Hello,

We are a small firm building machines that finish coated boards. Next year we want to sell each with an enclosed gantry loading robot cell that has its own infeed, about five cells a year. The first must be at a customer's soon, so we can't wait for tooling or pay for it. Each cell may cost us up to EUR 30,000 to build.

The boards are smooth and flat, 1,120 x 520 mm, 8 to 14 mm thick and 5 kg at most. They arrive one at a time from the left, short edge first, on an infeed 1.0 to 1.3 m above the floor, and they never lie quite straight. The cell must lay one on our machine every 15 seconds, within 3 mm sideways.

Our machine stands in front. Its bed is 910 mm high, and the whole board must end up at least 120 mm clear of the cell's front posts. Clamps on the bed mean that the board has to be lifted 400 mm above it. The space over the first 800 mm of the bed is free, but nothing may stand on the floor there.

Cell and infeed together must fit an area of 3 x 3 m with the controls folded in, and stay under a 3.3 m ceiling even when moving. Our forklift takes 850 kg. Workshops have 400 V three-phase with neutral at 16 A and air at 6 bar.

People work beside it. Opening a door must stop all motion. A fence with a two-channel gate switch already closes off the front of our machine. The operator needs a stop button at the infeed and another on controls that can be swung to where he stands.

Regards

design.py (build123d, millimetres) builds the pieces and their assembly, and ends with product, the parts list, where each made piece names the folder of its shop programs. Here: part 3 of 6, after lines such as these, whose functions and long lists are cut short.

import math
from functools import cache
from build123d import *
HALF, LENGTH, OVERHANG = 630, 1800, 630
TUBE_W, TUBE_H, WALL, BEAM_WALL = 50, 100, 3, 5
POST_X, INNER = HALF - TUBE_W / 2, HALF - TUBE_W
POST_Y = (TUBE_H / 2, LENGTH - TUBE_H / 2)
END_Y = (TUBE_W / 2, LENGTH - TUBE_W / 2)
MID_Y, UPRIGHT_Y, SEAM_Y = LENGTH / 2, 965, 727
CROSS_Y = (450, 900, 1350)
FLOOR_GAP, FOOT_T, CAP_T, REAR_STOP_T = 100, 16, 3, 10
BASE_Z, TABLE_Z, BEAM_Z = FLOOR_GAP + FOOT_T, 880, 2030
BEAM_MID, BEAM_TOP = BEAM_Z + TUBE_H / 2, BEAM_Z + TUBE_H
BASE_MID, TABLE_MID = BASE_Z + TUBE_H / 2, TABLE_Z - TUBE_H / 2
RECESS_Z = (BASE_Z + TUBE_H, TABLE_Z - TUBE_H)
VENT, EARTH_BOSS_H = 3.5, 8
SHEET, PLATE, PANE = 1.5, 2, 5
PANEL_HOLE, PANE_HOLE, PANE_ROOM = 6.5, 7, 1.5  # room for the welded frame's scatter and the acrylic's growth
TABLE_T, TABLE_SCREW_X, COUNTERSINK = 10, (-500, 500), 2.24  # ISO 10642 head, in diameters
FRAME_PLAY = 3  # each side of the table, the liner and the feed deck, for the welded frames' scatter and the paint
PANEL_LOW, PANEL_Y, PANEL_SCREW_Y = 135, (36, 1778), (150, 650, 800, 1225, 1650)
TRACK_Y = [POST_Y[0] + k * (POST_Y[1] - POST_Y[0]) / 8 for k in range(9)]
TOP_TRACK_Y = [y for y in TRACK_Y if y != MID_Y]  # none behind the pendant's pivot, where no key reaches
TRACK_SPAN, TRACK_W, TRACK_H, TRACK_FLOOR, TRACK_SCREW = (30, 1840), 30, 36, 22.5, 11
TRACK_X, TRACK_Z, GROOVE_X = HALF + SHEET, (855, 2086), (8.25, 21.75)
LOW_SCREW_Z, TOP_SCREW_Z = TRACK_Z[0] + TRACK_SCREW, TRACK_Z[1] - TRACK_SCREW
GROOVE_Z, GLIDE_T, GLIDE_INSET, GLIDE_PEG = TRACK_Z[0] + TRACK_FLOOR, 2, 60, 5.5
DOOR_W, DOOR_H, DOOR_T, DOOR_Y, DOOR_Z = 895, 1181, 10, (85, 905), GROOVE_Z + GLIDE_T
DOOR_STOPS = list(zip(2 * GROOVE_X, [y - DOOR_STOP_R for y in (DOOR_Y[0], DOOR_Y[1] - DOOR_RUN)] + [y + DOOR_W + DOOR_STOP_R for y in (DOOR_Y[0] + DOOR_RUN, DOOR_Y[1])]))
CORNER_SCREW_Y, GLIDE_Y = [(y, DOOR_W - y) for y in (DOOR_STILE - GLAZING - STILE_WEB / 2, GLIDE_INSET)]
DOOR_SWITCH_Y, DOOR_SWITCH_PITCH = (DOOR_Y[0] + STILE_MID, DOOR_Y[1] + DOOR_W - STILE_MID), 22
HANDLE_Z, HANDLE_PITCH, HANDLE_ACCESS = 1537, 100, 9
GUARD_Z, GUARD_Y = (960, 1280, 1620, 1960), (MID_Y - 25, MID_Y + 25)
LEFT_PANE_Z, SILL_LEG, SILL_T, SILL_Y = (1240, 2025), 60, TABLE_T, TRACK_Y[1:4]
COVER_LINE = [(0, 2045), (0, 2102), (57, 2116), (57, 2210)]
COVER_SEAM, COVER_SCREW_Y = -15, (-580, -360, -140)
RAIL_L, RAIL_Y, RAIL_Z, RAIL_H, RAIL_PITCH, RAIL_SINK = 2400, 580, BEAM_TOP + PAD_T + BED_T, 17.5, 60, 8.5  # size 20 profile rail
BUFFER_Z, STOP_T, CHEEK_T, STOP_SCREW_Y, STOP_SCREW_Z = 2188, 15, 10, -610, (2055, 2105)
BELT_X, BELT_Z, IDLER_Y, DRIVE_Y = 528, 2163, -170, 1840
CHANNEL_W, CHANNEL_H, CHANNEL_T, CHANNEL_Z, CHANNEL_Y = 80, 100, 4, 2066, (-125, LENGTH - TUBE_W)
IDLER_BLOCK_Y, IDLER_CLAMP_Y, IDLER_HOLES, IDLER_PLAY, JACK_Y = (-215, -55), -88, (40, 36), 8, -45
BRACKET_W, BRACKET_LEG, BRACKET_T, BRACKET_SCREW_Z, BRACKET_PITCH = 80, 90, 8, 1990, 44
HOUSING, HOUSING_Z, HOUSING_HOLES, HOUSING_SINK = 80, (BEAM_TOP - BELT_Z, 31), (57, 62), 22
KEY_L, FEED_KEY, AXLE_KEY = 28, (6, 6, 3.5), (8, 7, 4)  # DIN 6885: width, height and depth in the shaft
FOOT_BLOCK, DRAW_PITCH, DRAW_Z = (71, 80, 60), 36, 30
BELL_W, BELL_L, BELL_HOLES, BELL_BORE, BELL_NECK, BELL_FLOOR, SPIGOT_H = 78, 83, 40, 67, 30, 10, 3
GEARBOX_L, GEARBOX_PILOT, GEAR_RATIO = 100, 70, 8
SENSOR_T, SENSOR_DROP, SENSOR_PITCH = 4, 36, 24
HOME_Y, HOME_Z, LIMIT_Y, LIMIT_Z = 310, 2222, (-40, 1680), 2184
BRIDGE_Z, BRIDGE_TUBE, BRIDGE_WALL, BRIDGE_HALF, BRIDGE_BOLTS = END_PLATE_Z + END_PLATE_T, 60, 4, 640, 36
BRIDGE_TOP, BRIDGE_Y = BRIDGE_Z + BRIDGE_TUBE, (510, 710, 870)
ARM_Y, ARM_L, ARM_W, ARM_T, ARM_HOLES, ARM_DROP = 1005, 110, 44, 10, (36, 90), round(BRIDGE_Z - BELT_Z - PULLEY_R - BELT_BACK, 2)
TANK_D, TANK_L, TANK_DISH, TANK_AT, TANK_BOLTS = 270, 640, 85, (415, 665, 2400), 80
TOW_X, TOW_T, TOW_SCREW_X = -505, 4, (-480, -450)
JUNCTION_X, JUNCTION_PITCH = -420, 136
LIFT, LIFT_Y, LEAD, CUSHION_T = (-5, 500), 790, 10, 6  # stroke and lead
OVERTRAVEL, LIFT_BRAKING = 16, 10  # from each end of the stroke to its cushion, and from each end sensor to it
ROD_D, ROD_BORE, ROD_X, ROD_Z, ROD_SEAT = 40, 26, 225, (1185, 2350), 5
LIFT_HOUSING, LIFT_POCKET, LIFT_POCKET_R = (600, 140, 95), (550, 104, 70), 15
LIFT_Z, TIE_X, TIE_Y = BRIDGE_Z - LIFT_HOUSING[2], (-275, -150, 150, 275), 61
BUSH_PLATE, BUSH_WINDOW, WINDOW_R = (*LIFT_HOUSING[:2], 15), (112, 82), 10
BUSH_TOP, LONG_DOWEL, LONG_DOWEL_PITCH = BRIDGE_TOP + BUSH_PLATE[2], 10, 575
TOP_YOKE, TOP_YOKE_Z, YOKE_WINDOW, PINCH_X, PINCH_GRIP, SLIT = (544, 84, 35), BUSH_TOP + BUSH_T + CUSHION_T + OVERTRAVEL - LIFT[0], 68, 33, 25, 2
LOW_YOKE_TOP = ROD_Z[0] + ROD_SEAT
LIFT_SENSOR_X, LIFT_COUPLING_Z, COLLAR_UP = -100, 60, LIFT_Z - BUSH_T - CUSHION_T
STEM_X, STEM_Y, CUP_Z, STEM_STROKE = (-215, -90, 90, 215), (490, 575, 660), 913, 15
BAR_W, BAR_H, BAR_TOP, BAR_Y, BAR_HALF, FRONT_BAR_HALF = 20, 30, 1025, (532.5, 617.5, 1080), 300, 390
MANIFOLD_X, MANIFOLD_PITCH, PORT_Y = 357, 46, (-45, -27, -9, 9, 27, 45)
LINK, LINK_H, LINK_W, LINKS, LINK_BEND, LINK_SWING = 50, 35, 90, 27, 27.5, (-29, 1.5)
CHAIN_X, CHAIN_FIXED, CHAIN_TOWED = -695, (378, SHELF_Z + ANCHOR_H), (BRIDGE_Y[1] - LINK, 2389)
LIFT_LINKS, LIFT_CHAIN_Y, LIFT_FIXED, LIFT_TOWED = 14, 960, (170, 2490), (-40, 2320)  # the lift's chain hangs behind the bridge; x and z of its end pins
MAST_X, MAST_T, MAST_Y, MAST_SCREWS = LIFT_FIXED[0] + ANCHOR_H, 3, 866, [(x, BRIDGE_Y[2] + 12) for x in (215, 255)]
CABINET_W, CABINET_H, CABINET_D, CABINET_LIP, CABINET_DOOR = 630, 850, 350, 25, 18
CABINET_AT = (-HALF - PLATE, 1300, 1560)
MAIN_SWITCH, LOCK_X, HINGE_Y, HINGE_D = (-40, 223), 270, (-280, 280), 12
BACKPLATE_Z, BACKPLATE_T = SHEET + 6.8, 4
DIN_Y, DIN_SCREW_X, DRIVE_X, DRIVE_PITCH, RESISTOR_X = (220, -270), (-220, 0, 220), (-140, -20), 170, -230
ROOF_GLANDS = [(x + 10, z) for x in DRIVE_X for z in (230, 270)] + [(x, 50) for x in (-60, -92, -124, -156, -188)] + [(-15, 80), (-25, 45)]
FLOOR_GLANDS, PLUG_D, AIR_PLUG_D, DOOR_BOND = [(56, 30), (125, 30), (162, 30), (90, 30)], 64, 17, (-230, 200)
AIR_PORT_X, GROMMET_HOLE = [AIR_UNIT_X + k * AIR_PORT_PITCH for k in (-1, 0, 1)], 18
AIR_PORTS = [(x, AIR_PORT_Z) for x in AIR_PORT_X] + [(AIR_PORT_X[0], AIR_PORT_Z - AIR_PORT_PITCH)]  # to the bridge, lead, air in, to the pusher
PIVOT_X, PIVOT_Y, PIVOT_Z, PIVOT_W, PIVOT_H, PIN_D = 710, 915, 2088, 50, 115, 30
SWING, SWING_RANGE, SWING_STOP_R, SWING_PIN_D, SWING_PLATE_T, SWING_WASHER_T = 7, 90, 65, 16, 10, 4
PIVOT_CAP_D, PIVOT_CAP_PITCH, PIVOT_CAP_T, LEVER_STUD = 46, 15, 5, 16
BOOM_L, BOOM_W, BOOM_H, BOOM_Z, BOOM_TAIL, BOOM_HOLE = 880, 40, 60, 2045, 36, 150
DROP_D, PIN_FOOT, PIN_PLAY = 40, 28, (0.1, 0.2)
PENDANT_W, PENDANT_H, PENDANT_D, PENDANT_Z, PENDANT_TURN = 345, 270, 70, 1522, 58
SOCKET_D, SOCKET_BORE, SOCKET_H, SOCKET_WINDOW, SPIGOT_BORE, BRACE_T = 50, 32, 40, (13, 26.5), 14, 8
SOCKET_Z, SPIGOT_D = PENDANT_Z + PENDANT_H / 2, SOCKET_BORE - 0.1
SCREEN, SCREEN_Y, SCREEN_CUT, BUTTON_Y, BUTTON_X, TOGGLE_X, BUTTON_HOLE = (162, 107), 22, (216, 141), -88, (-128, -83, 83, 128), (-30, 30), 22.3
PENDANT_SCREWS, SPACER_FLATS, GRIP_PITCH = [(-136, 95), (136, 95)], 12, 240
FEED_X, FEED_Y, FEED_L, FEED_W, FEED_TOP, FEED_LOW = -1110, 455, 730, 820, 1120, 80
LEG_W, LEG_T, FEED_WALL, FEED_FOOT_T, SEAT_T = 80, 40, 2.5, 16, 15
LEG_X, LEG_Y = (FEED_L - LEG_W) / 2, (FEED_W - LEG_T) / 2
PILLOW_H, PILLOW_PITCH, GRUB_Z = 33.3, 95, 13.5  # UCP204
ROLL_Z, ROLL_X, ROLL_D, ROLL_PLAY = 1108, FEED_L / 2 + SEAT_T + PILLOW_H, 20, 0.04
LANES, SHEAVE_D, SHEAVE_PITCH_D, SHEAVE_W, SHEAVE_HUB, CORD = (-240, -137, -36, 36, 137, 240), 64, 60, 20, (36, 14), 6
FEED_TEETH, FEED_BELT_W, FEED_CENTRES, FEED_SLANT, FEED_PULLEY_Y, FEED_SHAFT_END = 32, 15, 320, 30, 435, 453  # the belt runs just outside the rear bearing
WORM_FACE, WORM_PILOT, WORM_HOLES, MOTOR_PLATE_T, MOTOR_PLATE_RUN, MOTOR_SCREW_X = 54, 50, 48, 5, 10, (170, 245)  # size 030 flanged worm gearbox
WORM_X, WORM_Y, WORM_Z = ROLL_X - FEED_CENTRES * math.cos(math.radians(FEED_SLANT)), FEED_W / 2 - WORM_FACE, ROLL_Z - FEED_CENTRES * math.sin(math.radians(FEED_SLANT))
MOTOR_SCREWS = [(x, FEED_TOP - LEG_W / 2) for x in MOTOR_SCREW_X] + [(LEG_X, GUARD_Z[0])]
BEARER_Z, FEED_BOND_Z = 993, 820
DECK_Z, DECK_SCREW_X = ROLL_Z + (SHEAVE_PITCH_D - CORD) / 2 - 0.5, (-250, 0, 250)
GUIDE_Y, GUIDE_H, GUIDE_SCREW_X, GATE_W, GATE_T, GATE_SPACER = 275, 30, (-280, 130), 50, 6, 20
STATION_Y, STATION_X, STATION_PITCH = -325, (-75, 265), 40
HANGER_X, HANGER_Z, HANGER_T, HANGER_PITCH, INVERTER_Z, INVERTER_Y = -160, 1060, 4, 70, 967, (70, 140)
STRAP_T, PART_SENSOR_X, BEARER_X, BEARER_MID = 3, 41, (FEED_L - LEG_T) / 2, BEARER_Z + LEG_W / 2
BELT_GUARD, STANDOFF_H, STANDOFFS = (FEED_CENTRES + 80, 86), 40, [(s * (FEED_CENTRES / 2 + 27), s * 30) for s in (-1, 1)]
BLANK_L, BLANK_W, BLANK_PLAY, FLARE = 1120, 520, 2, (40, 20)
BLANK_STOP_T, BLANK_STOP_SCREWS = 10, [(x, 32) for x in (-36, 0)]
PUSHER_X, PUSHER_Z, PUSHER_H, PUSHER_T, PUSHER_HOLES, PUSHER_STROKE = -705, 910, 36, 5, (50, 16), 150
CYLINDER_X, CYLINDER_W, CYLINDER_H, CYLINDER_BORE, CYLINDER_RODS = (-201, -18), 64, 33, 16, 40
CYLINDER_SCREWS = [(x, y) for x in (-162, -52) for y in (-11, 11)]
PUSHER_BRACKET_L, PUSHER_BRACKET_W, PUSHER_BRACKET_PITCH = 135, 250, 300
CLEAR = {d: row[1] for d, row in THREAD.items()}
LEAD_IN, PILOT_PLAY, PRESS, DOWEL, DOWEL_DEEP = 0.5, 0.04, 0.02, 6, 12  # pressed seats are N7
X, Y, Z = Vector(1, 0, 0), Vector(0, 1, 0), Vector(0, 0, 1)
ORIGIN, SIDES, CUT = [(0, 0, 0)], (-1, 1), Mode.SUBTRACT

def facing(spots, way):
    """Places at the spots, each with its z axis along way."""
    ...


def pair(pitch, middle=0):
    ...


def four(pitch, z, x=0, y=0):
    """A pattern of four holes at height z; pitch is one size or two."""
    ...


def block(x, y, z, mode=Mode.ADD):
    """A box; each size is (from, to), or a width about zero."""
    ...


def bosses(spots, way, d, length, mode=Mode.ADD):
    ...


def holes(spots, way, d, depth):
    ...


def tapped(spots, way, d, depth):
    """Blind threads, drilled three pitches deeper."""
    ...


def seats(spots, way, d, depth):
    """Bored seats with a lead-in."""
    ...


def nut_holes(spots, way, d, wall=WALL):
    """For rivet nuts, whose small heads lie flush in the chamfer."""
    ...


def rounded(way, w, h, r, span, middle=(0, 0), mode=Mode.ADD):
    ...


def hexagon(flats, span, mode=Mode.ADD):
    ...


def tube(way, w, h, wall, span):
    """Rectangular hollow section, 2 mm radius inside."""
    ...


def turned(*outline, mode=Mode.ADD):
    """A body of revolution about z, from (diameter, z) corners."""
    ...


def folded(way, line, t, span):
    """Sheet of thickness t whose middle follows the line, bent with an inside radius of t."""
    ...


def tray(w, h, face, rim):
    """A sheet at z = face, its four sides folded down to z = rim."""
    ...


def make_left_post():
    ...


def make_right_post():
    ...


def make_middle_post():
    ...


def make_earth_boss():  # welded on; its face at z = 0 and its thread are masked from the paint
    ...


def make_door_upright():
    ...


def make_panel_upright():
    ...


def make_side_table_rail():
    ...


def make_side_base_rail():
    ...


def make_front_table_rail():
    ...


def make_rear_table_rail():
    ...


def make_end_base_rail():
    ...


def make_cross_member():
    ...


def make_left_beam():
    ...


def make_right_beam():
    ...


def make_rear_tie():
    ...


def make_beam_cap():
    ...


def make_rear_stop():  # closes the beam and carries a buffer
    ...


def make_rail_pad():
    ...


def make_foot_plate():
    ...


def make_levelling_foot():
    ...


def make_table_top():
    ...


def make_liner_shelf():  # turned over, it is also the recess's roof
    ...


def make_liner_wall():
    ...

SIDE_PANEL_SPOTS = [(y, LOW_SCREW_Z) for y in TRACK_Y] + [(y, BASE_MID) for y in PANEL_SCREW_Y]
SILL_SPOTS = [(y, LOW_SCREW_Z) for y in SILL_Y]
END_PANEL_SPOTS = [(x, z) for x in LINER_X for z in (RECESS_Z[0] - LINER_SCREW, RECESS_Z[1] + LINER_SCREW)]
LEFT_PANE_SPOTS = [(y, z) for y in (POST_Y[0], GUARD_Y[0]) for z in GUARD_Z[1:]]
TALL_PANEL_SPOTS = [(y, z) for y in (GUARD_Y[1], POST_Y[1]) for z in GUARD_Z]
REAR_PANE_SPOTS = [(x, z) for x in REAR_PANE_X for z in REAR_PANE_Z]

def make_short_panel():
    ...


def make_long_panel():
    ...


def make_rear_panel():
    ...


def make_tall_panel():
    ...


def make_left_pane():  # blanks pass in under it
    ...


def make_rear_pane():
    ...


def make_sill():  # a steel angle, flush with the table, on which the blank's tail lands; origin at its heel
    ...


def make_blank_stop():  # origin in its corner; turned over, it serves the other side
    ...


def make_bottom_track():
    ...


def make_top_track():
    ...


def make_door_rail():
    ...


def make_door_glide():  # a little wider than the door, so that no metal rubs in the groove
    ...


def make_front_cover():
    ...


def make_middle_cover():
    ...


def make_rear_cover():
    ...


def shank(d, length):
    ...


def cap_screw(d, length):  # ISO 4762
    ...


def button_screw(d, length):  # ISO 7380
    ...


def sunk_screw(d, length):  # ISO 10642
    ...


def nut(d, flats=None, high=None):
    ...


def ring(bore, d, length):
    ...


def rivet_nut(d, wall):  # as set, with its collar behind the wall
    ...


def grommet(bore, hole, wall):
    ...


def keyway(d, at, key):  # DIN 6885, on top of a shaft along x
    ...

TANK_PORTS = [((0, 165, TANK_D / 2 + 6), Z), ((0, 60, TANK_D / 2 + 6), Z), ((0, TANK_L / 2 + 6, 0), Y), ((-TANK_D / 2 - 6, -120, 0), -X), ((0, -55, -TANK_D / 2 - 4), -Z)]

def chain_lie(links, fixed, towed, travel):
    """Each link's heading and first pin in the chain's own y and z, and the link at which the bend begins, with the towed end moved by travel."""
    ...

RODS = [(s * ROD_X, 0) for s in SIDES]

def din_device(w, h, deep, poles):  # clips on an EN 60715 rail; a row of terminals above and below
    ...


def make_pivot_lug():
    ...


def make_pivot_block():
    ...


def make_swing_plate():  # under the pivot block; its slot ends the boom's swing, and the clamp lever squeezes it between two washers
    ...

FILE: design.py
def make_drop_tube():  # the boom's middle is z = 0
    with BuildPart() as part:
        low = SOCKET_Z + SOCKET_H + 10 - BOOM_Z
        turned((DROP_D - 2 * WALL, low), (DROP_D, low), (DROP_D, BOOM_H / 2), (DROP_D - 2 * WALL, BOOM_H / 2))
        holes(ORIGIN, -X, 20, DROP_D)
    return part.part


def make_tube_plug():
    with BuildPart() as part:
        turned((0, -12), (DROP_D - 2 * WALL, -12), (DROP_D - 2 * WALL, 0), (DROP_D, 0), (DROP_D - 4, 3), (0, 3))
    return part.part


def make_swivel_spigot():
    shoulder = SOCKET_H + 0.5
    with BuildPart() as part:
        turned((SPIGOT_BORE, 0.5), (SPIGOT_D - 2 * LEAD_IN, 0.5), (SPIGOT_D, 0.5 + LEAD_IN), (SPIGOT_D, shoulder), (DROP_D, shoulder), (DROP_D, SOCKET_H + 10), (SPIGOT_BORE, SOCKET_H + 10))
        holes([(0, 0, SOCKET_H / 2)], -Y, 8, SPIGOT_D)
    return part.part


def make_swivel_socket():  # hangs by its window on the head of the spigot's screw, which also ends the swivel
    with BuildPart() as part:
        bosses([(0, 0, -SHEET)], Z, SOCKET_D, SOCKET_H + SHEET)
        seats([(0, 0, SOCKET_H)], -Z, SOCKET_BORE, SOCKET_H + SHEET)
        block(2 * SOCKET_D, (-SOCKET_D, 0), SOCKET_WINDOW, CUT)
        holes([(0, 0, SOCKET_H / 2)], Y, 8, SOCKET_D)
    return part.part


def make_pendant_brace():  # spreads the socket's load over the case
    with BuildPart() as part:
        block(PENDANT_W - 2 * SHEET, PENDANT_D - 10, (-BRACE_T, 0))
        holes(ORIGIN, -Z, 20, BRACE_T)
    return part.part


def make_clamp_lever():  # M8 stud toward -z
    with BuildPart() as part:
        for x, z, w, h in ((0, 18, 11.5, 9), (19, 22.5, 10, 8), (41, 31, 12, 8), (63, 35.3, 12.5, 7.5)):
            with BuildSketch(Plane((x, 0, z), x_dir=Y, z_dir=X)):
                Ellipse(w / 2, h / 2)
        loft()
        turned(*shank(8, LEVER_STUD), (8, 0), (13, 0), (13, 6), (18.5, 6), (16.5, 24.5), (13.5, 26), (0, 26))
    return part.part


def star_knob(length):  # M6 stud toward -z
    with BuildPart() as part:
        turned(*shank(6, length), (6, 0), (14, 0), (14, 9), (32, 12), (32, 20), (26, 23), (0, 23))
        with PolarLocations(19, 7):
            Cylinder(5, 60, mode=CUT)
    return part.part


def make_pendant_case():  # its face is z = 0
    with BuildPart() as part:
        tray(PENDANT_W, PENDANT_H, 0, SHEET - PENDANT_D)
        rounded(Z, *SCREEN_CUT, 1, (-SHEET, 0), (0, SCREEN_Y), CUT)
        holes([(x, BUTTON_Y, 0) for x in BUTTON_X], -Z, BUTTON_HOLE, SHEET)  # IEC 60947-5-1
        holes([(x, BUTTON_Y, 0) for x in TOGGLE_X], -Z, 12.3, SHEET)
        holes([(*p, 0) for p in PENDANT_SCREWS], -Z, CLEAR[6], SHEET)
        holes([(0, PENDANT_H / 2, -PENDANT_D / 2)], -Y, SOCKET_D + 0.2, SHEET)
        holes([(x, -PENDANT_H / 2, -PENDANT_D / 2) for x in pair(GRIP_PITCH)], Y, CLEAR[4], SHEET)
    return part.part


def make_pendant_back():
    with BuildPart() as part:
        back, bottom = -PENDANT_D - SHEET / 2, -(PENDANT_H + SHEET) / 2
        folded(X, [(PENDANT_H / 2, back), (bottom, back), (bottom, 20 - PENDANT_D)], SHEET, pair(PENDANT_W))
        holes([(*p, -PENDANT_D) for p in PENDANT_SCREWS], -Z, CLEAR[6], SHEET)
    return part.part


def make_pendant_spacer():
    with BuildPart() as part:
        hexagon(SPACER_FLATS, (0, PENDANT_D - SHEET))
        tapped(ORIGIN, Z, 6, 13)
        tapped([(0, 0, PENDANT_D - SHEET)], -Z, 6, 13)
    return part.part


def make_touch_panel():
    with BuildPart() as part:
        rounded(Z, 230, 155, 5, (0, 6))
        rounded(Z, SCREEN_CUT[0] - 0.4, SCREEN_CUT[1] - 0.4, 2, (-34, 0))
        block(SCREEN[0] + 3, SCREEN[1] + 3, (4, 6), CUT)
    return part.part


def make_touch_glass():
    with BuildPart() as part:
        block(*SCREEN, (4, 5))
    return part.part


@cache
def make_button_barrel():
    with BuildPart() as part:
        turned((0, -14), (22, -14), (22, 0), (31, 0), (31, 6), (0, 6))
    return part.part


@cache
def make_button_cap():
    with BuildPart() as part:
        turned((0, 6), (29, 6), (29, 12), (25, 14), (0, 14.5))
    return part.part


@cache
def make_mushroom():
    with BuildPart() as part:
        turned((0, 6), (22, 6), (22, 16), (42, 17), (42, 28), (34, 34), (0, 36))
    return part.part


def make_toggle_switch():  # the panel's back is z = 0
    with BuildPart() as part:
        block(16, 28, (-22, 0))
        turned((0, 0), (12, 0), (12, 10), (4, 10), (6, 24), (0, 25))
    return part.part


# ======== Feed unit

def feed_leg(tied):
    with BuildPart() as part:
        tube(Z, LEG_W, LEG_T, FEED_WALL, (FEED_LOW, FEED_TOP))
        if tied:  # to the strap in front, to the motor plate behind
            nut_holes([(0, LEG_T / 2, GUARD_Z[0])], -Y, 5, FEED_WALL)
    return part.part


def make_feed_leg():
    return feed_leg(False)


def make_tied_feed_leg():
    return feed_leg(True)


def feed_top_rail(hanger):
    with BuildPart() as part:
        tube(X, LEG_T, LEG_W, FEED_WALL, pair(FEED_L - 2 * LEG_W))
        nut_holes([(x, 0, LEG_W / 2) for x in DECK_SCREW_X], -Z, 5, FEED_WALL)
        if hanger:
            nut_holes([(x, -LEG_T / 2, HANGER_Z - FEED_TOP + LEG_W / 2) for x in pair(HANGER_PITCH, HANGER_X)], Y, 5, FEED_WALL)
        else:
            nut_holes([(x, LEG_T / 2, 0) for x in MOTOR_SCREW_X], -Y, 5, FEED_WALL)
    return part.part


def make_feed_front_rail():
    return feed_top_rail(True)


def make_feed_rear_rail():
    return feed_top_rail(False)


def make_feed_low_rail():
    with BuildPart() as part:
        tube(X, LEG_T, LEG_W, FEED_WALL, pair(FEED_L - 2 * LEG_W))
        holes([(0, 0, -LEG_W / 2)], Z, VENT, FEED_WALL)
    return part.part


def make_feed_stretcher():
    with BuildPart() as part:
        tube(Y, LEG_T, LEG_T, FEED_WALL, pair(FEED_W - 2 * LEG_T))
        holes([(0, 0, -LEG_T / 2)], Z, VENT, FEED_WALL)
    return part.part


def make_tail_bearer():
    with BuildPart() as part:
        tube(Y, LEG_T, LEG_W, WALL, pair(FEED_W - 2 * LEG_T))
        holes([(0, 0, -LEG_W / 2)], Z, VENT, WALL)
    return part.part


def make_head_bearer():
    with BuildPart() as part:
        tube(Y, LEG_T, LEG_W, WALL, pair(FEED_W - 2 * LEG_T))
        nut_holes([(0, y, -LEG_W / 2) for y in pair(PUSHER_BRACKET_PITCH)], Z, 6)
    return part.part


def make_feed_foot_plate():
    with BuildPart() as part:
        block(LEG_W, LEG_T, (-FEED_FOOT_T, 0))
        holes(ORIGIN, -Z, 16, FEED_FOOT_T)
    return part.part


def make_bearing_seat():
    with BuildPart() as part:
        block(SEAT_T, LEG_T, 130)
        holes([(-SEAT_T / 2, 0, z) for z in pair(PILLOW_PITCH)], X, 10, SEAT_T)
    return part.part


def make_pillow_block():  # about z, its foot toward -x
    with BuildPart() as part:
        rounded(X, 127, 38, 8, (-PILLOW_H, 14 - PILLOW_H))
        bosses([(0, 0, -13)], Z, 63.4, 26)
        block((-PILLOW_H, 0), 63.4, 26)
        holes([(0, 0, -13)], Z, 28.4, 26)
        holes([(0, 0, -6)], Z, 38.2, 12)
        holes([(0, 0, 8.5)], Z, 40, 5)
        block((0, 32), 8, (9.5, 13), CUT)
        with BuildSketch(Plane.YZ.offset(-PILLOW_H)):
            with GridLocations(PILLOW_PITCH, 1, 2, 1):
                SlotOverall(18, 13)
        extrude(amount=14, mode=CUT)
    return part.part


def make_pillow_insert():
    with BuildPart() as part:
        turned((ROLL_D, -12.7), (28.2, -12.7), (28.2, -5.9), (38, -5.9), (38, 5.9), (28.2, 5.9), (28.2, 18.3), (ROLL_D, 18.3))
        holes([(0, 0, GRUB_Z)], X, 6, 15)
    return part.part


def make_tail_shaft():
    with BuildPart() as part:
        bosses([(-FEED_W / 2, 0, 0)], X, ROLL_D - ROLL_PLAY, FEED_W)
    return part.part


def make_head_shaft():
    with BuildPart() as part:
        bosses([(-FEED_W / 2, 0, 0)], X, ROLL_D - ROLL_PLAY, FEED_W / 2 + FEED_SHAFT_END)
        keyway(ROLL_D, FEED_PULLEY_Y, FEED_KEY)
    return part.part


def make_sheave():
    with BuildPart() as part:
        Cylinder(SHEAVE_D / 2, SHEAVE_W)
        bosses(ORIGIN, Z, SHEAVE_HUB[0], SHEAVE_W / 2 + SHEAVE_HUB[1])
        with BuildSketch(Plane.XZ):
            with Locations((SHEAVE_PITCH_D / 2 + CORD, 0)):
                SlotCenterToCenter(2 * CORD, CORD)
        revolve(axis=Axis.Z, mode=CUT)
        seats([(0, 0, SHEAVE_W / 2 + SHEAVE_HUB[1])], -Z, ROLL_D, SHEAVE_W + SHEAVE_HUB[1])
        holes([(0, 0, (SHEAVE_W + SHEAVE_HUB[1]) / 2)], X, 6, SHEAVE_D)
    return part.part


def make_feed_cord():
    with BuildPart() as part:
        with BuildSketch(Plane.XZ, mode=Mode.PRIVATE) as loop:
            SlotCenterToCenter(2 * ROLL_X, SHEAVE_PITCH_D)
        with BuildSketch(Plane.YZ):
            with Locations((0, SHEAVE_PITCH_D / 2)):
                Circle(CORD / 2)
        sweep(path=loop.sketch.wire())
    return part.part


def set_screw(d):  # ISO 4026, 8 long
    with BuildPart() as part:
        turned(*shank(d, 8), (d, 0), (0, 0))
        hexagon(d / 2, (-3.5, 0), CUT)
    return part.part


def make_rear_belt_guard():  # with the motor plate at z = 0 it closes in the belt and both pulleys
    with BuildPart() as part:
        tray(*BELT_GUARD, STANDOFF_H + SHEET, 1)
        holes([(*p, STANDOFF_H) for p in STANDOFFS], Z, CLEAR[4], SHEET)
    return part.part


def make_guard_standoff():
    with BuildPart() as part:
        hexagon(7, (0, STANDOFF_H))
        turned(*shank(4, 8), (4, 0), (0, 0))
        holes([(0, 0, STANDOFF_H)], -Z, 4, 10)
    return part.part


BELT_PLANE = Plane(((ROLL_X + WORM_X) / 2, FEED_W / 2, (ROLL_Z + WORM_Z) / 2), x_dir=X.rotate(Axis.Y, -FEED_SLANT), z_dir=Y)  # the stand's rear face, x along the belt


def make_motor_plate():  # slides in its slots to tension the belt; origin on the floor under the stand
    screws = [tuple(BELT_PLANE.to_local_coords(Vector(x, FEED_W / 2, z)))[:2] for x, z in MOTOR_SCREWS]
    with BuildPart() as part:
        with BuildSketch(BELT_PLANE):
            RectangleRounded(BELT_GUARD[0] + 2, BELT_GUARD[1] + 2, 3)
            for u, v in screws:
                with Locations((u, v / 2)):
                    RectangleRounded(44, abs(v) + 30, 8)
            with Locations(*screws):
                SlotCenterToCenter(MOTOR_PLATE_RUN, CLEAR[5], mode=CUT)
            with Locations((FEED_CENTRES / 2, 0)):
                SlotCenterToCenter(MOTOR_PLATE_RUN, ROLL_D + 4, mode=CUT)
            with Locations((-FEED_CENTRES / 2, 0)):
                Circle(WORM_PILOT / 2 + 0.1, mode=CUT)
            with Locations(*STANDOFFS):
                Circle(2, mode=CUT)
        extrude(amount=MOTOR_PLATE_T)
        holes([(x, FEED_W / 2, z) for x, z, _ in four(WORM_HOLES, 0, WORM_X, WORM_Z)], Y, CLEAR[6], MOTOR_PLATE_T)
    return part.part


WORM_SCREWS = [(x, WORM_FACE, z) for x, z, _ in four(WORM_HOLES, 0)]


def make_feed_gearmotor():  # output along y; size 63 motor toward -x
    with BuildPart() as part:
        rounded(Y, 80, 97, 6, pair(56), (0, -8.5))
        rounded(Y, 66, 66, 9, (WORM_FACE - 8, WORM_FACE))  # output flange
        bosses(ORIGIN, Y, WORM_PILOT, WORM_FACE + SPIGOT_H)
        bosses([(-40, 0, -30)], -X, 80, 20)
        bosses([(-60, 0, -30)], -X, 104, 130)
        with BuildSketch(Plane.YZ.offset(-70)):  # cooling ribs
            with Locations((0, -30)), PolarLocations(54, 18):
                Rectangle(10, 3)
        extrude(amount=-110)
        bosses([(-190, 0, -30)], -X, 118, 50)
        block((-150, -80), (-88, -45), (-62, 2))  # terminal box
        holes([(0, -28, 0)], Y, ROLL_D + 0.1, 2 * WORM_FACE)
        holes([(0, -10, 0)], Y, 46.2, 20)
        holes(WORM_SCREWS, -Y, 6, 8)
    return part.part


def make_feed_output():  # worm wheel and shaft, along x
    with BuildPart() as part:
        bosses([(-26, 0, 0)], X, ROLL_D, FEED_SHAFT_END - WORM_Y + 26)
        bosses([(-9.9, 0, 0)], X, 46, 19.8)
        keyway(ROLL_D, FEED_PULLEY_Y - WORM_Y, FEED_KEY)
    return part.part


def make_feed_deck():  # the stand's top is z = 0
    with BuildPart() as part:
        low, high, step, edge = PLATE / 2, DECK_Z - FEED_TOP - PLATE / 2, FEED_W / 2 - LEG_T - 2, FEED_W / 2 - FRAME_PLAY
        folded(X, [(-edge, low), (-step, low), (-step, high), (step, high), (step, low), (edge, low)], PLATE, pair(FEED_L - 2 * FRAME_PLAY))
        holes([(x, s * LEG_Y, 0) for x in DECK_SCREW_X for s in SIDES], Z, PANEL_HOLE, PLATE)
        holes([(x, STATION_Y, 0) for at in STATION_X for x in pair(STATION_PITCH, at)], Z, CLEAR[5], 20)
        with BuildSketch():  # the guides are set to the blank's width
            with Locations(*[(x, s * GUIDE_Y) for x in GUIDE_SCREW_X for s in SIDES]):
                SlotOverall(24, CLEAR[6], rotation=90)
        extrude(amount=20, mode=CUT)
    return part.part


def make_feed_guide():
    with BuildPart() as part:
        block((-FEED_L / 2, round(ROLL_X + GATE_W / 2)), 20, (0, GUIDE_H))
        holes([(x, 0, GUIDE_H) for x in GUIDE_SCREW_X], -Z, CLEAR[6], GUIDE_H)
        tapped([(ROLL_X, 0, GUIDE_H)], -Z, 6, 17)
    return part.part


def make_feed_gate():  # carries the part sensor over the head shaft, 11 clear of the thickest blank as that tips to the table
    with BuildPart() as part:
        rounded(Z, GATE_W, 2 * GUIDE_Y + 60, 4, (0, GATE_T))
        with BuildSketch():
            with Locations(*[(0, s * GUIDE_Y) for s in SIDES]):
                SlotOverall(24, CLEAR[6], rotation=90)
        extrude(amount=GATE_T, mode=CUT)
        holes([(PART_SENSOR_X - SENSOR_DROP, y, 0) for y in pair(SENSOR_PITCH)], Z, 4, GATE_T)
    return part.part


def station(high):
    with BuildPart() as part:
        rounded(Z, 68, 68, 6, (0, high))
        holes([(x, 0, 0) for x in pair(STATION_PITCH)], Z, 5, 10)
    return part.part


def make_feed_switch_knob():
    with BuildPart() as part:
        bosses(ORIGIN, Z, 40, 6)
        rounded(Z, 12, 46, 4, (6, 22))
    return part.part


def make_inverter_hanger():  # origin on the stand's front face, at the inverter's top
    with BuildPart() as part:
        screw = HANGER_Z - INVERTER_Z
        folded(X, [(-HANGER_T / 2, screw + 15), (-HANGER_T / 2, HANGER_T / 2), (INVERTER_Y[1] + 20, HANGER_T / 2)], HANGER_T, pair(110))
        holes([(x, 0, screw) for x in pair(HANGER_PITCH)], -Y, CLEAR[5], HANGER_T)
        holes([(x, y, 0) for x in pair(HANGER_PITCH) for y in INVERTER_Y], Z, CLEAR[5], HANGER_T)
    return part.part


def make_feed_inverter():  # in its own steel housing, with the hanger's origin
    with BuildPart() as part:
        rounded(Y, 296, 296, 6, (62, 195), (-15, -148))
        rounded(Y, 300, 296, 8, (44, 60), (-15, -148))  # lid
        block((-158, 128), (60, 62), (-290, -6))
        bosses([(133, 150, z) for z in (-45, -85, -120)], X, 22, 14)  # glands
        holes([(x, y, 0) for x in pair(HANGER_PITCH) for y in INVERTER_Y], -Z, 5, 10)
    return part.part


def make_feed_strap():  # ties the stand to the front post; origin on the post's outer face
    with BuildPart() as part:
        y, reach = FEED_Y - LEG_Y + LEG_T / 2 - POST_Y[0], FEED_X + LEG_X + HALF
        folded(Z, [(-STRAP_T / 2, -15), (-STRAP_T / 2, y + STRAP_T / 2), (reach - 15, y + STRAP_T / 2)], STRAP_T, pair(30))
        holes(ORIGIN, -X, CLEAR[5], STRAP_T)
        holes([(reach, y, 0)], Y, CLEAR[5], STRAP_T)
    return part.part


# ======== Pusher. Its parts have their origin in the middle of its face, drawn back.

PUSHER_SCREWS = [(0, y, z) for y, z, _ in four(PUSHER_HOLES, 0)]


def make_pusher():  # its wings centre the blank's tail
    x, y = -PUSHER_T / 2, BLANK_W / 2 + BLANK_PLAY + 1
    with BuildPart() as part:
        folded(Z, [(x + FLARE[0], -y - FLARE[1]), (x, -y), (x, y), (x + FLARE[0], y + FLARE[1])], PUSHER_T, pair(PUSHER_H))
        with Locations(*facing(PUSHER_SCREWS, X)):
            CounterSinkHole(CLEAR[4] / 2, 4 * COUNTERSINK / 2, counter_sink_angle=90)
    return part.part


def make_pusher_cylinder():
    back, front = CYLINDER_X
    with BuildPart() as part:
        rounded(X, CYLINDER_W, CYLINDER_H, 2, CYLINDER_X)
        holes([(back, y, 0) for y in pair(CYLINDER_RODS)], X, 10.04, front - back)
        holes([(back + 11, 0, 0)], X, CYLINDER_BORE, PUSHER_STROKE + 10)
        holes([(front, 0, 0)], -X, 8.1, 20)
        holes([(*p, CYLINDER_H / 2) for p in CYLINDER_SCREWS], -Z, 5, 10)
    return part.part


def make_pusher_rod():  # piston, rod, guide rods and front plate
    back = CYLINDER_X[0]
    with BuildPart() as part:
        rounded(X, CYLINDER_W - 2, 25, 2, (-PUSHER_T - 8, -PUSHER_T))
        bosses([(back - 40, y, 0) for y in pair(CYLINDER_RODS)], X, 10, 40 - back - PUSHER_T)
        bosses([(back + 11, 0, 0)], X, CYLINDER_BORE - 0.1, 10)
        bosses([(back + 11, 0, 0)], X, 8, -back - 11 - PUSHER_T)
        holes(PUSHER_SCREWS, -X, 4, PUSHER_T + 8)
    return part.part


def make_pusher_valve():  # under the cylinder, with a coil for each way
    with BuildPart() as part:
        rounded(Z, 110, 20, 2, (-CYLINDER_H / 2 - 28, -CYLINDER_H / 2), (CYLINDER_X[0] + 60, 0))
    return part.part


def make_pusher_bracket():  # hangs the cylinder under the head bearer
    low, top, front = (CYLINDER_H + HANGER_T) / 2, BEARER_Z - PUSHER_Z - HANGER_T / 2, FEED_X + FEED_L / 2 - PUSHER_X
    half = [(PUSHER_BRACKET_W / 2, low), (PUSHER_BRACKET_W / 2, top), (PUSHER_BRACKET_PITCH / 2 + 15, top)]
    with BuildPart() as part:
        folded(X, [(-y, z) for y, z in half[::-1]] + half, HANGER_T, (front - PUSHER_BRACKET_L, front))
        holes([(*p, CYLINDER_H / 2) for p in CYLINDER_SCREWS], Z, CLEAR[5], HANGER_T)
        holes([(front - LEG_T / 2, y, top - HANGER_T / 2) for y in pair(PUSHER_BRACKET_PITCH)], Z, CLEAR[6], HANGER_T)
    return part.part


# ======== Places

def copies(name, piece, *places):
    """Labelled copies of a piece; a place is a Location, a point or a list of these."""
    out = []
    for place in places:
        for one in place if isinstance(place, list) else [place]:
            out.append((one if isinstance(one, Location) else Pos(*one)) * piece)
            out[-1].label = name
    return out


def on(base, places):
    return [b * (p if isinstance(p, Location) else Pos(*p)) for b in (base if isinstance(base, list) else [base]) for p in places]


def both_ways(x):
    return facing([(-x, 0, 0)], -X) + facing([(x, 0, 0)], X)


ABOUT, OVER = Rot(0, 0, 180), Rot(0, 180, 0)
HUBS = [Pos(s * BELT_X, y, BELT_Z) for y in (IDLER_Y, DRIVE_Y) for s in SIDES]
BELL = HUBS[2] * facing([(-HOUSING / 2, 0, 0)], -X)[0]
GEARBOX = HUBS[2] * facing([(-HOUSING / 2 - BELL_L, 0, 0)], X)[0] * ABOUT
TRAVERSE_MOTOR = GEARBOX * Pos(0, 0, -GEARBOX_L) * Rot(0, 0, -45)
CHANNELS = [Pos(s * BELT_X, 0, CHANNEL_Z) for s in SIDES]
CLEATS = [channel * place for place in (Pos(0, CHANNEL_Y[1], CHANNEL_T), Pos(0, JACK_Y, CHANNEL_T) * ABOUT) for channel in CHANNELS]
JACKS = on(CLEATS[2:], facing([(x, 0, DRAW_Z) for x in pair(DRAW_PITCH)], -Y))
BRACKETS = [Pos(-INNER, POST_Y[0], CHANNEL_Z), Pos(INNER, POST_Y[0], CHANNEL_Z) * ABOUT]
BUFFERS = facing([(s * POST_X, -OVERHANG, BUFFER_Z) for s in SIDES], Y) + facing([(s * POST_X, LENGTH - REAR_STOP_T, BUFFER_Z) for s in SIDES], -Y)
BELT_ARMS = [Pos(-POST_X, ARM_Y, BRIDGE_Z) * ABOUT, Pos(POST_X, ARM_Y, BRIDGE_Z)]
AXIS = Pos(0, LIFT_Y, 0)
BUSHES = on(AXIS, [(*p, LIFT_Z) for p in RODS] + facing([(*p, BUSH_TOP) for p in RODS], -Z))
LIFT_MOTOR = AXIS * Pos(0, 0, TOP_YOKE_Z) * OVER

ROD_CLAMPS = on(AXIS, [(-ROD_X, 0, LOW_YOKE_TOP), Pos(ROD_X, 0, LOW_YOKE_TOP) * ABOUT])
ELBOW_TURN = ((180, 230, 230), (-10, -65, -15), (-30, 0, -30), (180, 230, 180))  # by column: the outer cups' hoses leave to the left, the inner cups' to the right
STEMS = [Pos(x, y, 0) * Rot(0, 0, turn) for x, turns in zip(STEM_X, ELBOW_TURN) for y, turn in zip(STEM_Y, turns)]
MANIFOLDS = [Pos(-MANIFOLD_X, BAR_Y[0], BAR_TOP), Pos(MANIFOLD_X, BAR_Y[0], BAR_TOP) * ABOUT]
DOORS = [Pos(TRACK_X + x, y, DOOR_Z) for x, y in zip(GROOVE_X, DOOR_Y)]
DOOR_RAILS = on(DOORS, [(0, 0, 0), Pos(0, 0, DOOR_H) * OVER])
HANDLES = [Pos(TRACK_X + x + DOOR_T / 2, y, HANDLE_Z) * Rot(0, 90, 0) for x, y in zip(GROOVE_X, DOOR_SWITCH_Y)]
PORTS = [Pos(*TANK_AT) * facing([spot], way)[0] for spot, way in TANK_PORTS]
TANK_ELBOWS = [PORTS[2] * ABOUT, PORTS[3] * Rot(0, 0, 90)]
CHAINS = {  # by axis: the chain's own frame, its links' numbers, its fixed and towed pins in that frame, and the bodies that carry these
    "traverse": (Pos(CHAIN_X, 0, 0), range(1, LINKS + 1), CHAIN_FIXED, CHAIN_TOWED, "frame", "bridge"),
    "lift": (Location(Plane((0, LIFT_CHAIN_Y, 0), x_dir=-Y, z_dir=-X)), range(LINKS + 1, LINKS + LIFT_LINKS + 1), *[(z, -x) for x, z in (LIFT_FIXED, LIFT_TOWED)], "bridge", "slide")}
LINK_PLACES = {k: frame * Pos(pin) * Rot(heading, 0, 0) for frame, numbers, fixed, towed, *_ in CHAINS.values()
               for k, heading, pin in zip(numbers, *chain_lie(len(numbers), fixed, towed, 0)[:2])}
FIXED_ANCHORS = [frame * Pos(0, *fixed) * Rot(180, 0, 0) for frame, _, fixed, *_ in CHAINS.values()]
TOWED_ANCHORS = [frame * Pos(0, *towed) for frame, _, _, towed, *_ in CHAINS.values()]
CABINET = Location(Plane(CABINET_AT, x_dir=-Y, z_dir=-X))
BACKPLATE = CABINET * Pos(0, 0, BACKPLATE_Z + BACKPLATE_T)
HINGES = on(CABINET, [(-(CABINET_W + HINGE_D) / 2, y, CABINET_D) for y in HINGE_Y])
LOCK = CABINET * Pos(LOCK_X, 0, CABINET_D + CABINET_DOOR)
ISOLATOR = CABINET * facing([(CABINET_W / 2, *MAIN_SWITCH)], X)[0]
GLANDS = on(CABINET, facing([(x, CABINET_H / 2, z) for x, z in ROOF_GLANDS], Y) + facing([(x, -CABINET_H / 2, z) for x, z in FLOOR_GLANDS], -Y))
DEVICES = {"Breaker": (54, 70, 3, [(190, 0)]), "Control breaker": (54, 70, 3, [(134, 0)]), "Phase monitor": (23, 90, 3, [(92, 0)]), "Power supply": (60, 115, 4, [(45, 0)]),
           "Safety relay": (45, 110, 4, [(-15, 0)]), "Motion controller": (150, 80, 12, [(-125, 0)]), "Contactor": (45, 85, 4, [(-140, 1), (-85, 1)]),
           "Terminal row": (160, 50, 20, [(90, 1)])}  # width, depth, poles, and x and rail of each
DEVICE_H = 90
MAINS_PLUG = facing([(CABINET_AT[0] - FLOOR_GLANDS[0][1], 1480, PLUG_D / 2)], Y)[0]
AIR_PLUG = facing([(-INNER + 140, LENGTH + 25, AIR_PLUG_D / 2)], X)[0]
PIVOT = Pos(PIVOT_X, PIVOT_Y, PIVOT_Z)
BOOM = Pos(PIVOT_X, PIVOT_Y, BOOM_Z) * Rot(0, 0, SWING - 90)
SWING_CLAMP = BOOM * Pos(SWING_STOP_R, 0, PIVOT_Z - BOOM_Z) * Rot(0, 0, 90)
DROP = BOOM * Pos(BOOM_L, 0, 0)
SWIVEL = Pos(DROP.position.X, DROP.position.Y, SOCKET_Z) * Rot(0, 0, PENDANT_TURN)
PENDANT = SWIVEL * Pos(0, -PENDANT_D / 2, -PENDANT_H / 2) * Rot(90, 0, 0)
BUTTONS = on(PENDANT, [(x, BUTTON_Y, 0) for x in BUTTON_X])
FEED = Pos(FEED_X, FEED_Y, 0)
LEGS = on(FEED, four((2 * LEG_X, 2 * LEG_Y), 0))
ROLLS = on(FEED, [(s * ROLL_X, 0, ROLL_Z) for s in SIDES])
PILLOWS = on([ROLLS[0] * ABOUT, ROLLS[1]], [facing([(0, s * LEG_Y, 0)], Y * -s)[0] for s in SIDES])
SHEAVES = on(ROLLS, [Location(Plane((0, y, 0), x_dir=Z, z_dir=Y * y)) for y in LANES])
WORM = FEED * Pos(WORM_X, WORM_Y, WORM_Z)
ALONG_Y = Rot(0, -FEED_SLANT, 0) * Rot(0, 0, 90)  # x along the feed's shafts, y down its belt
HANGER = FEED * Pos(HANGER_X, -FEED_W / 2, INVERTER_Z)
STATIONS = on(FEED, [(x, STATION_Y, DECK_Z) for x in STATION_X])
GATE = FEED * Pos(ROLL_X, 0, DECK_Z + GUIDE_H + GATE_SPACER)
PUSHER = Pos(PUSHER_X, FEED_Y, PUSHER_Z)
PUSHER_HANGS = on(FEED, facing([(BEARER_X, y, BEARER_Z) for y in pair(PUSHER_BRACKET_PITCH)], -Z))
BLANK_STOPS = [Pos(BLANK_L / 2, FEED_Y + s * (BLANK_W / 2 + BLANK_PLAY), TABLE_Z + TABLE_T + BLANK_STOP_T / 2) * Rot(90 - 90 * s, 0, 0) for s in SIDES]
STRAP = Pos(-HALF, POST_Y[0], GUARD_Z[0])
POSTS = [Pos(s * POST_X, y, 0) for s in SIDES for y in POST_Y]
PANE_SCREWS = facing([(-HALF - PANE, *p) for p in LEFT_PANE_SPOTS], -X) + facing([(x, LENGTH + PANE, z) for x, z in REAR_PANE_SPOTS], Y)
FEED_PULLEYS = on(FEED, [Pos(x, FEED_PULLEY_Y, z) * ALONG_Y for x, z in ((ROLL_X, ROLL_Z), (WORM_X, WORM_Z))])
PILLOW_SCREWS = on(PILLOWS, facing([(14 - PILLOW_H, y, 0) for y in pair(PILLOW_PITCH)], X))
FEED_GUARD = FEED * Location(BELT_PLANE) * Pos(0, 0, MOTOR_PLATE_T)
MOTOR_NUTS = on(FEED, facing([(x, FEED_W / 2, z) for x, z in MOTOR_SCREWS], Y))
BONDS = on([facing([(-HALF, GUARD_Y[0], GUARD_Z[0])], -X)[0] * Rot(0, 0, -135), LEGS[3] * facing([(0, LEG_T / 2, FEED_BOND_Z)], Y)[0] * Rot(0, 0, -90),
            CABINET * Pos(*DOOR_BOND, CABINET_D + CABINET_DOOR - SHEET) * OVER], [(0, 0, EARTH_BOSS_H)])  # frame, feed stand and cabinet door

SENSORS = [Location(Plane(spot, x_dir=up.cross(way), z_dir=way)) for spot, way, up in [
    ((HALF + COVER_LINE[-1][0] + SHEET + SENSOR_T, HOME_Y, HOME_Z), X, Z),  # traverse home, on the flag
    *[((BELT_X - CHANNEL_W / 2 - SENSOR_T, y, LIMIT_Z), -X, Z) for y in LIMIT_Y],  # traverse limits, on the belt clamp
    ((LIFT_SENSOR_X, LIFT_Y + BUSH_PLATE[1] / 2 + SENSOR_T, BUSH_TOP - BUSH_PLATE[2] / 2 + SENSOR_DROP), Y, Z),  # lift down, on the top yoke
    ((ROD_X, LIFT_Y + LIFT_HOUSING[1] / 2 + SENSOR_T, COLLAR_UP - LIFT_BRAKING), Y, -Z),  # lift up, on the collar
    (GATE.position + (PART_SENSOR_X, 0, GATE_T + SENSOR_T), Z, X)]]  # blank at the gate
SENSOR_SET = (0.5, 1, 1, -9, -16, 10)  # by their nuts: 3 from each target, and the last 30 over the thickest blank

RIVET_NUTS = {  # thread, wall, and the places in each tube
    "Rivet nut": (5, WALL, {
        **{f"Left post-{k}": facing([(-HALF, y, z) for z in (LOW_SCREW_Z, *GUARD_Z)], -X) for k, y in enumerate(POST_Y, 1)},
        **{f"Right post-{k}": facing([(HALF, y, LOW_SCREW_Z)], X) for k, y in enumerate(POST_Y, 1)},
        "Middle post": facing([(-HALF, y, z) for y, z in LEFT_PANE_SPOTS + TALL_PANEL_SPOTS if y in GUARD_Y], -X),
        **{f"Side table rail-{k}": facing([(s * HALF, y, LOW_SCREW_Z) for y in TRACK_Y[1:-1]], X * s) for k, s in enumerate(SIDES, 1)},
        **{f"Side base rail-{k}": facing([(s * HALF, y, BASE_MID) for y in PANEL_SCREW_Y], X * s) for k, s in enumerate(SIDES, 1)},
        **{f"End base rail-{k}": facing([(x, MID_Y * (1 + s), z) for x, z in END_PANEL_SPOTS[::2]], Y * s) for k, s in enumerate(SIDES, 1)},
        "Front table rail": facing([(x, 0, z) for x, z in END_PANEL_SPOTS[1::2]], -Y),
        "Rear table rail": facing([(x, LENGTH, z) for x, z in END_PANEL_SPOTS[1::2] + REAR_PANE_SPOTS[::2]], Y)}),
    "Large rivet nut": (6, WALL, {
        **{f"{side} post-1": on(bracket, facing([(0, y, BRACKET_SCREW_Z - CHANNEL_Z) for y in pair(BRACKET_PITCH)], X)) for side, bracket in zip(("Left", "Right"), BRACKETS)},
        **{rail: [Pos(x, y, TABLE_Z) for x in TABLE_SCREW_X]
           for rail, y in zip(("Front table rail", "Rear table rail", "Cross member-1", "Cross member-2", "Cross member-3"), (*END_Y, *CROSS_Y))},
        "Head bearer": PUSHER_HANGS}),
    "Stop rivet nut": (8, BEAM_WALL, {"Left beam": facing([(-INNER, STOP_SCREW_Y, z) for z in STOP_SCREW_Z], X),
                                      "Right beam": facing([(INNER, STOP_SCREW_Y, z) for z in STOP_SCREW_Z], -X)}),
    "Bridge rivet nut": (5, BRIDGE_WALL, {"Middle bridge tube": [Pos(x, BRIDGE_Y[1], BRIDGE_TOP) for x in TOW_SCREW_X],
                                          "Rear bridge tube": [Pos(x, BRIDGE_Y[2], BRIDGE_TOP) for x in pair(JUNCTION_PITCH, JUNCTION_X)] + [Pos(*p, BRIDGE_TOP) for p in MAST_SCREWS]}),
    "Feed rivet nut": (5, FEED_WALL, {
        "Feed front rail": on(FEED, [(x, -LEG_Y, FEED_TOP) for x in DECK_SCREW_X] + facing([(x, -FEED_W / 2, HANGER_Z) for x in pair(HANGER_PITCH, HANGER_X)], -Y)),
        "Feed rear rail": on(FEED, [(x, LEG_Y, FEED_TOP) for x in DECK_SCREW_X]) + MOTOR_NUTS[:2],
        "Tied feed leg-1": on(LEGS[2], facing([(0, LEG_T / 2, GUARD_Z[0])], Y)),
        "Tied feed leg-2": MOTOR_NUTS[2:]})}


def riveted(name):
    d, wall, tubes = RIVET_NUTS[name]
    return copies(name, rivet_nut(d, wall), *tubes.values())


def clipped_on(name):
    w, deep, poles, spots = DEVICES[name]
    return copies(name, din_device(w, DEVICE_H, deep, poles), on(BACKPLATE, [(x, DIN_Y[rail], 0) for x, rail in spots]))


if __name__ == "__main__":
    assembly = Compound(children=[
        *copies("Left post", make_left_post(), POSTS[:2]),  # Left post
        *copies("Right post", make_right_post(), on(POSTS[2:], [ABOUT])),  # Right post
        *copies("Foot plate", make_foot_plate(), on(POSTS, [(0, 0, FLOOR_GAP)])),  # Foot plate
        *copies("Middle post", make_middle_post(), (-POST_X, MID_Y, 0)),  # Middle post
        *copies("Door upright", make_door_upright(), (POST_X, UPRIGHT_Y, 0)),  # Door upright
        *copies("Panel upright", make_panel_upright(), [(s * POST_X, SEAM_Y, 0) for s in SIDES]),  # Panel upright
        *copies("Side table rail", make_side_table_rail(), (-POST_X, MID_Y, TABLE_MID), Pos(POST_X, MID_Y, TABLE_MID) * ABOUT),  # Side table rail
        *copies("Side base rail", make_side_base_rail(), (-POST_X, MID_Y, BASE_MID), Pos(POST_X, MID_Y, BASE_MID) * OVER),  # Side base rail
        *copies("Front table rail", make_front_table_rail(), (0, END_Y[0], TABLE_MID)),  # Front table rail
        *copies("Rear table rail", make_rear_table_rail(), Pos(0, END_Y[1], TABLE_MID) * ABOUT),  # Rear table rail
        *copies("End base rail", make_end_base_rail(), Pos(0, END_Y[0], BASE_MID) * OVER, Pos(0, END_Y[1], BASE_MID) * ABOUT * OVER),  # End base rail
        *copies("Cross member", make_cross_member(), [(0, y, TABLE_Z - TUBE_W / 2) for y in CROSS_Y]),  # Cross member
        *copies("Left beam", make_left_beam(), (-POST_X, 0, BEAM_MID)),  # Left beam
        *copies("Right beam", make_right_beam(), (POST_X, 0, BEAM_MID)),  # Right beam
        *copies("Rear tie", make_rear_tie(), (0, END_Y[1], BEAM_MID)),  # Rear tie
        *copies("Beam cap", make_beam_cap(), [(s * POST_X, -OVERHANG, BEAM_MID) for s in SIDES]),  # Beam cap
        *copies("Rear stop", make_rear_stop(), [(s * POST_X, LENGTH, BEAM_Z) for s in SIDES]),  # Rear stop
        *copies("Rail pad", make_rail_pad(), [(s * POST_X, RAIL_Y, BEAM_TOP) for s in SIDES]),  # Rail pad
        *copies("Pivot lug", make_pivot_lug(), (HALF, PIVOT_Y, PIVOT_Z)),  # Pivot lug
        *copies("Pivot block", make_pivot_block(), PIVOT),  # Pivot block
        *copies("Swing plate", make_swing_plate(), PIVOT),  # Swing plate
        *copies("Earth boss", make_earth_boss(), BONDS),  # Earth boss
        *riveted("Rivet nut"),  # Rivet nut
        *riveted("Large rivet nut"),  # Large rivet nut
        *riveted("Stop rivet nut"),  # Stop rivet nut
        *riveted("Bridge rivet nut"),  # Bridge rivet nut
        *riveted("Feed rivet nut"),  # Feed rivet nut
        *copies("Levelling foot", make_levelling_foot(), POSTS, LEGS),  # Levelling foot
        *copies("Foot nut", nut(16, 24, 8), on(POSTS, [(0, 0, FLOOR_GAP - 8)]), on(LEGS, [(0, 0, FEED_LOW - FEED_FOOT_T - 8)])),  # Foot nut

        *copies("Table top", make_table_top(), (0, MID_Y, TABLE_Z)),  # Table top
        *copies("Table screw", sunk_screw(6, 25), [(x, y, TABLE_Z + TABLE_T) for x in TABLE_SCREW_X for y in (*END_Y, *CROSS_Y)]),  # Table screw
        *copies("Liner shelf", make_liner_shelf(), (0, 0, RECESS_Z[0] + FRAME_PLAY), Pos(0, 0, RECESS_Z[1] - FRAME_PLAY) * OVER),  # Liner shelf
        *copies("Liner wall", make_liner_wall(), (0, 0, RECESS_Z[0] + FRAME_PLAY + SHEET)),  # Liner wall
        *copies("Short panel", make_short_panel(), (-HALF - SHEET, 0, 0), (HALF, 0, 0)),  # Short panel
        *copies("Long panel", make_long_panel(), (-HALF - SHEET, 0, 0), (HALF, 0, 0)),  # Long panel
        *copies("Rear panel", make_rear_panel(), (0, LENGTH, 0)),  # Rear panel
        *copies("Panel screw", button_screw(5, 12), facing([(x, -SHEET, z) for x, z in END_PANEL_SPOTS], -Y), facing([(x, LENGTH + SHEET, z) for x, z in END_PANEL_SPOTS], Y)),  # Panel screw
        *copies("Panel screw", button_screw(5, 12), facing([(-HALF - SHEET, *p) for p in SIDE_PANEL_SPOTS if p not in SILL_SPOTS], -X), facing([(HALF + SHEET, y, BASE_MID) for y in PANEL_SCREW_Y], X)),  # Panel screw
        *copies("Tall panel", make_tall_panel(), (-HALF - PLATE, 0, 0)),  # Tall panel
        *copies("Panel screw", button_screw(5, 12), facing([(-HALF - PLATE, *p) for p in TALL_PANEL_SPOTS], -X)),  # Panel screw
        *copies("Sill", make_sill(), (-HALF - SHEET - SILL_T, 0, TABLE_Z + SILL_T)),  # Sill
        *copies("Sill screw", button_screw(5, 25), facing([(-HALF - SHEET - SILL_T, *p) for p in SILL_SPOTS], -X)),  # Sill screw
        *copies("Blank stop", make_blank_stop(), BLANK_STOPS),  # Blank stop
        *copies("Blank stop screw", button_screw(5, 20), [p.position + Z * BLANK_STOP_T / 2 for p in on(BLANK_STOPS, BLANK_STOP_SCREWS)]),  # Blank stop screw
        *copies("Left pane", make_left_pane(), (-HALF - PANE, 0, 0)),  # Left pane
        *copies("Rear pane", make_rear_pane(), (0, LENGTH, 0)),  # Rear pane
        *copies("Pane washer", ring(5.3, 10, 1), PANE_SCREWS),  # Pane washer
        *copies("Pane screw", button_screw(5, 16), on(PANE_SCREWS, [(0, 0, 1)])),  # Pane screw
        *copies("Pane grommet", grommet(10.4, GROMMET_HOLE, PANE), facing([(x, LENGTH + PANE, z) for x, z in AIR_PORTS], Y)),  # Pane grommet
        *copies("Front cover", make_front_cover(), (HALF, 0, 0)),  # Front cover
        *copies("Middle cover", make_middle_cover(), (HALF, 0, 0)),  # Middle cover
        *copies("Rear cover", make_rear_cover(), (HALF, 0, 0)),  # Rear cover
        *copies("Cover screw", button_screw(5, 10), facing([(TRACK_X, y, TOP_SCREW_Z) for y in COVER_SCREW_Y], X)),  # Cover screw
        *copies("Bottom track", make_bottom_track(), (TRACK_X, 0, TRACK_Z[0])),  # Bottom track
        *copies("Top track", make_top_track(), (TRACK_X, 0, TRACK_Z[1])),  # Top track
        *copies("Bottom track screw", cap_screw(5, 45), facing([(TRACK_X + TRACK_W, y, LOW_SCREW_Z) for y in TRACK_Y], X)),  # Bottom track screw
        *copies("Top track screw", button_screw(5, 40), facing([(TRACK_X + TRACK_W, y, TOP_SCREW_Z) for y in TOP_TRACK_Y], X)),  # Top track screw
        *copies("Door stop", cap_screw(5, 10), [(TRACK_X + x, y, GROOVE_Z) for x, y in DOOR_STOPS]),  # Door stop
        *copies("Door rail", make_door_rail(), DOOR_RAILS),  # Door rail
        *copies("Corner screw", sunk_screw(4, 35), on(DOOR_RAILS, facing([(0, y, 0) for y in CORNER_SCREW_Y], -Z))),  # Corner screw
        *copies("Door glide", make_door_glide(), on(DOOR_RAILS, [(0, y, 0) for y in GLIDE_Y])),  # Door glide
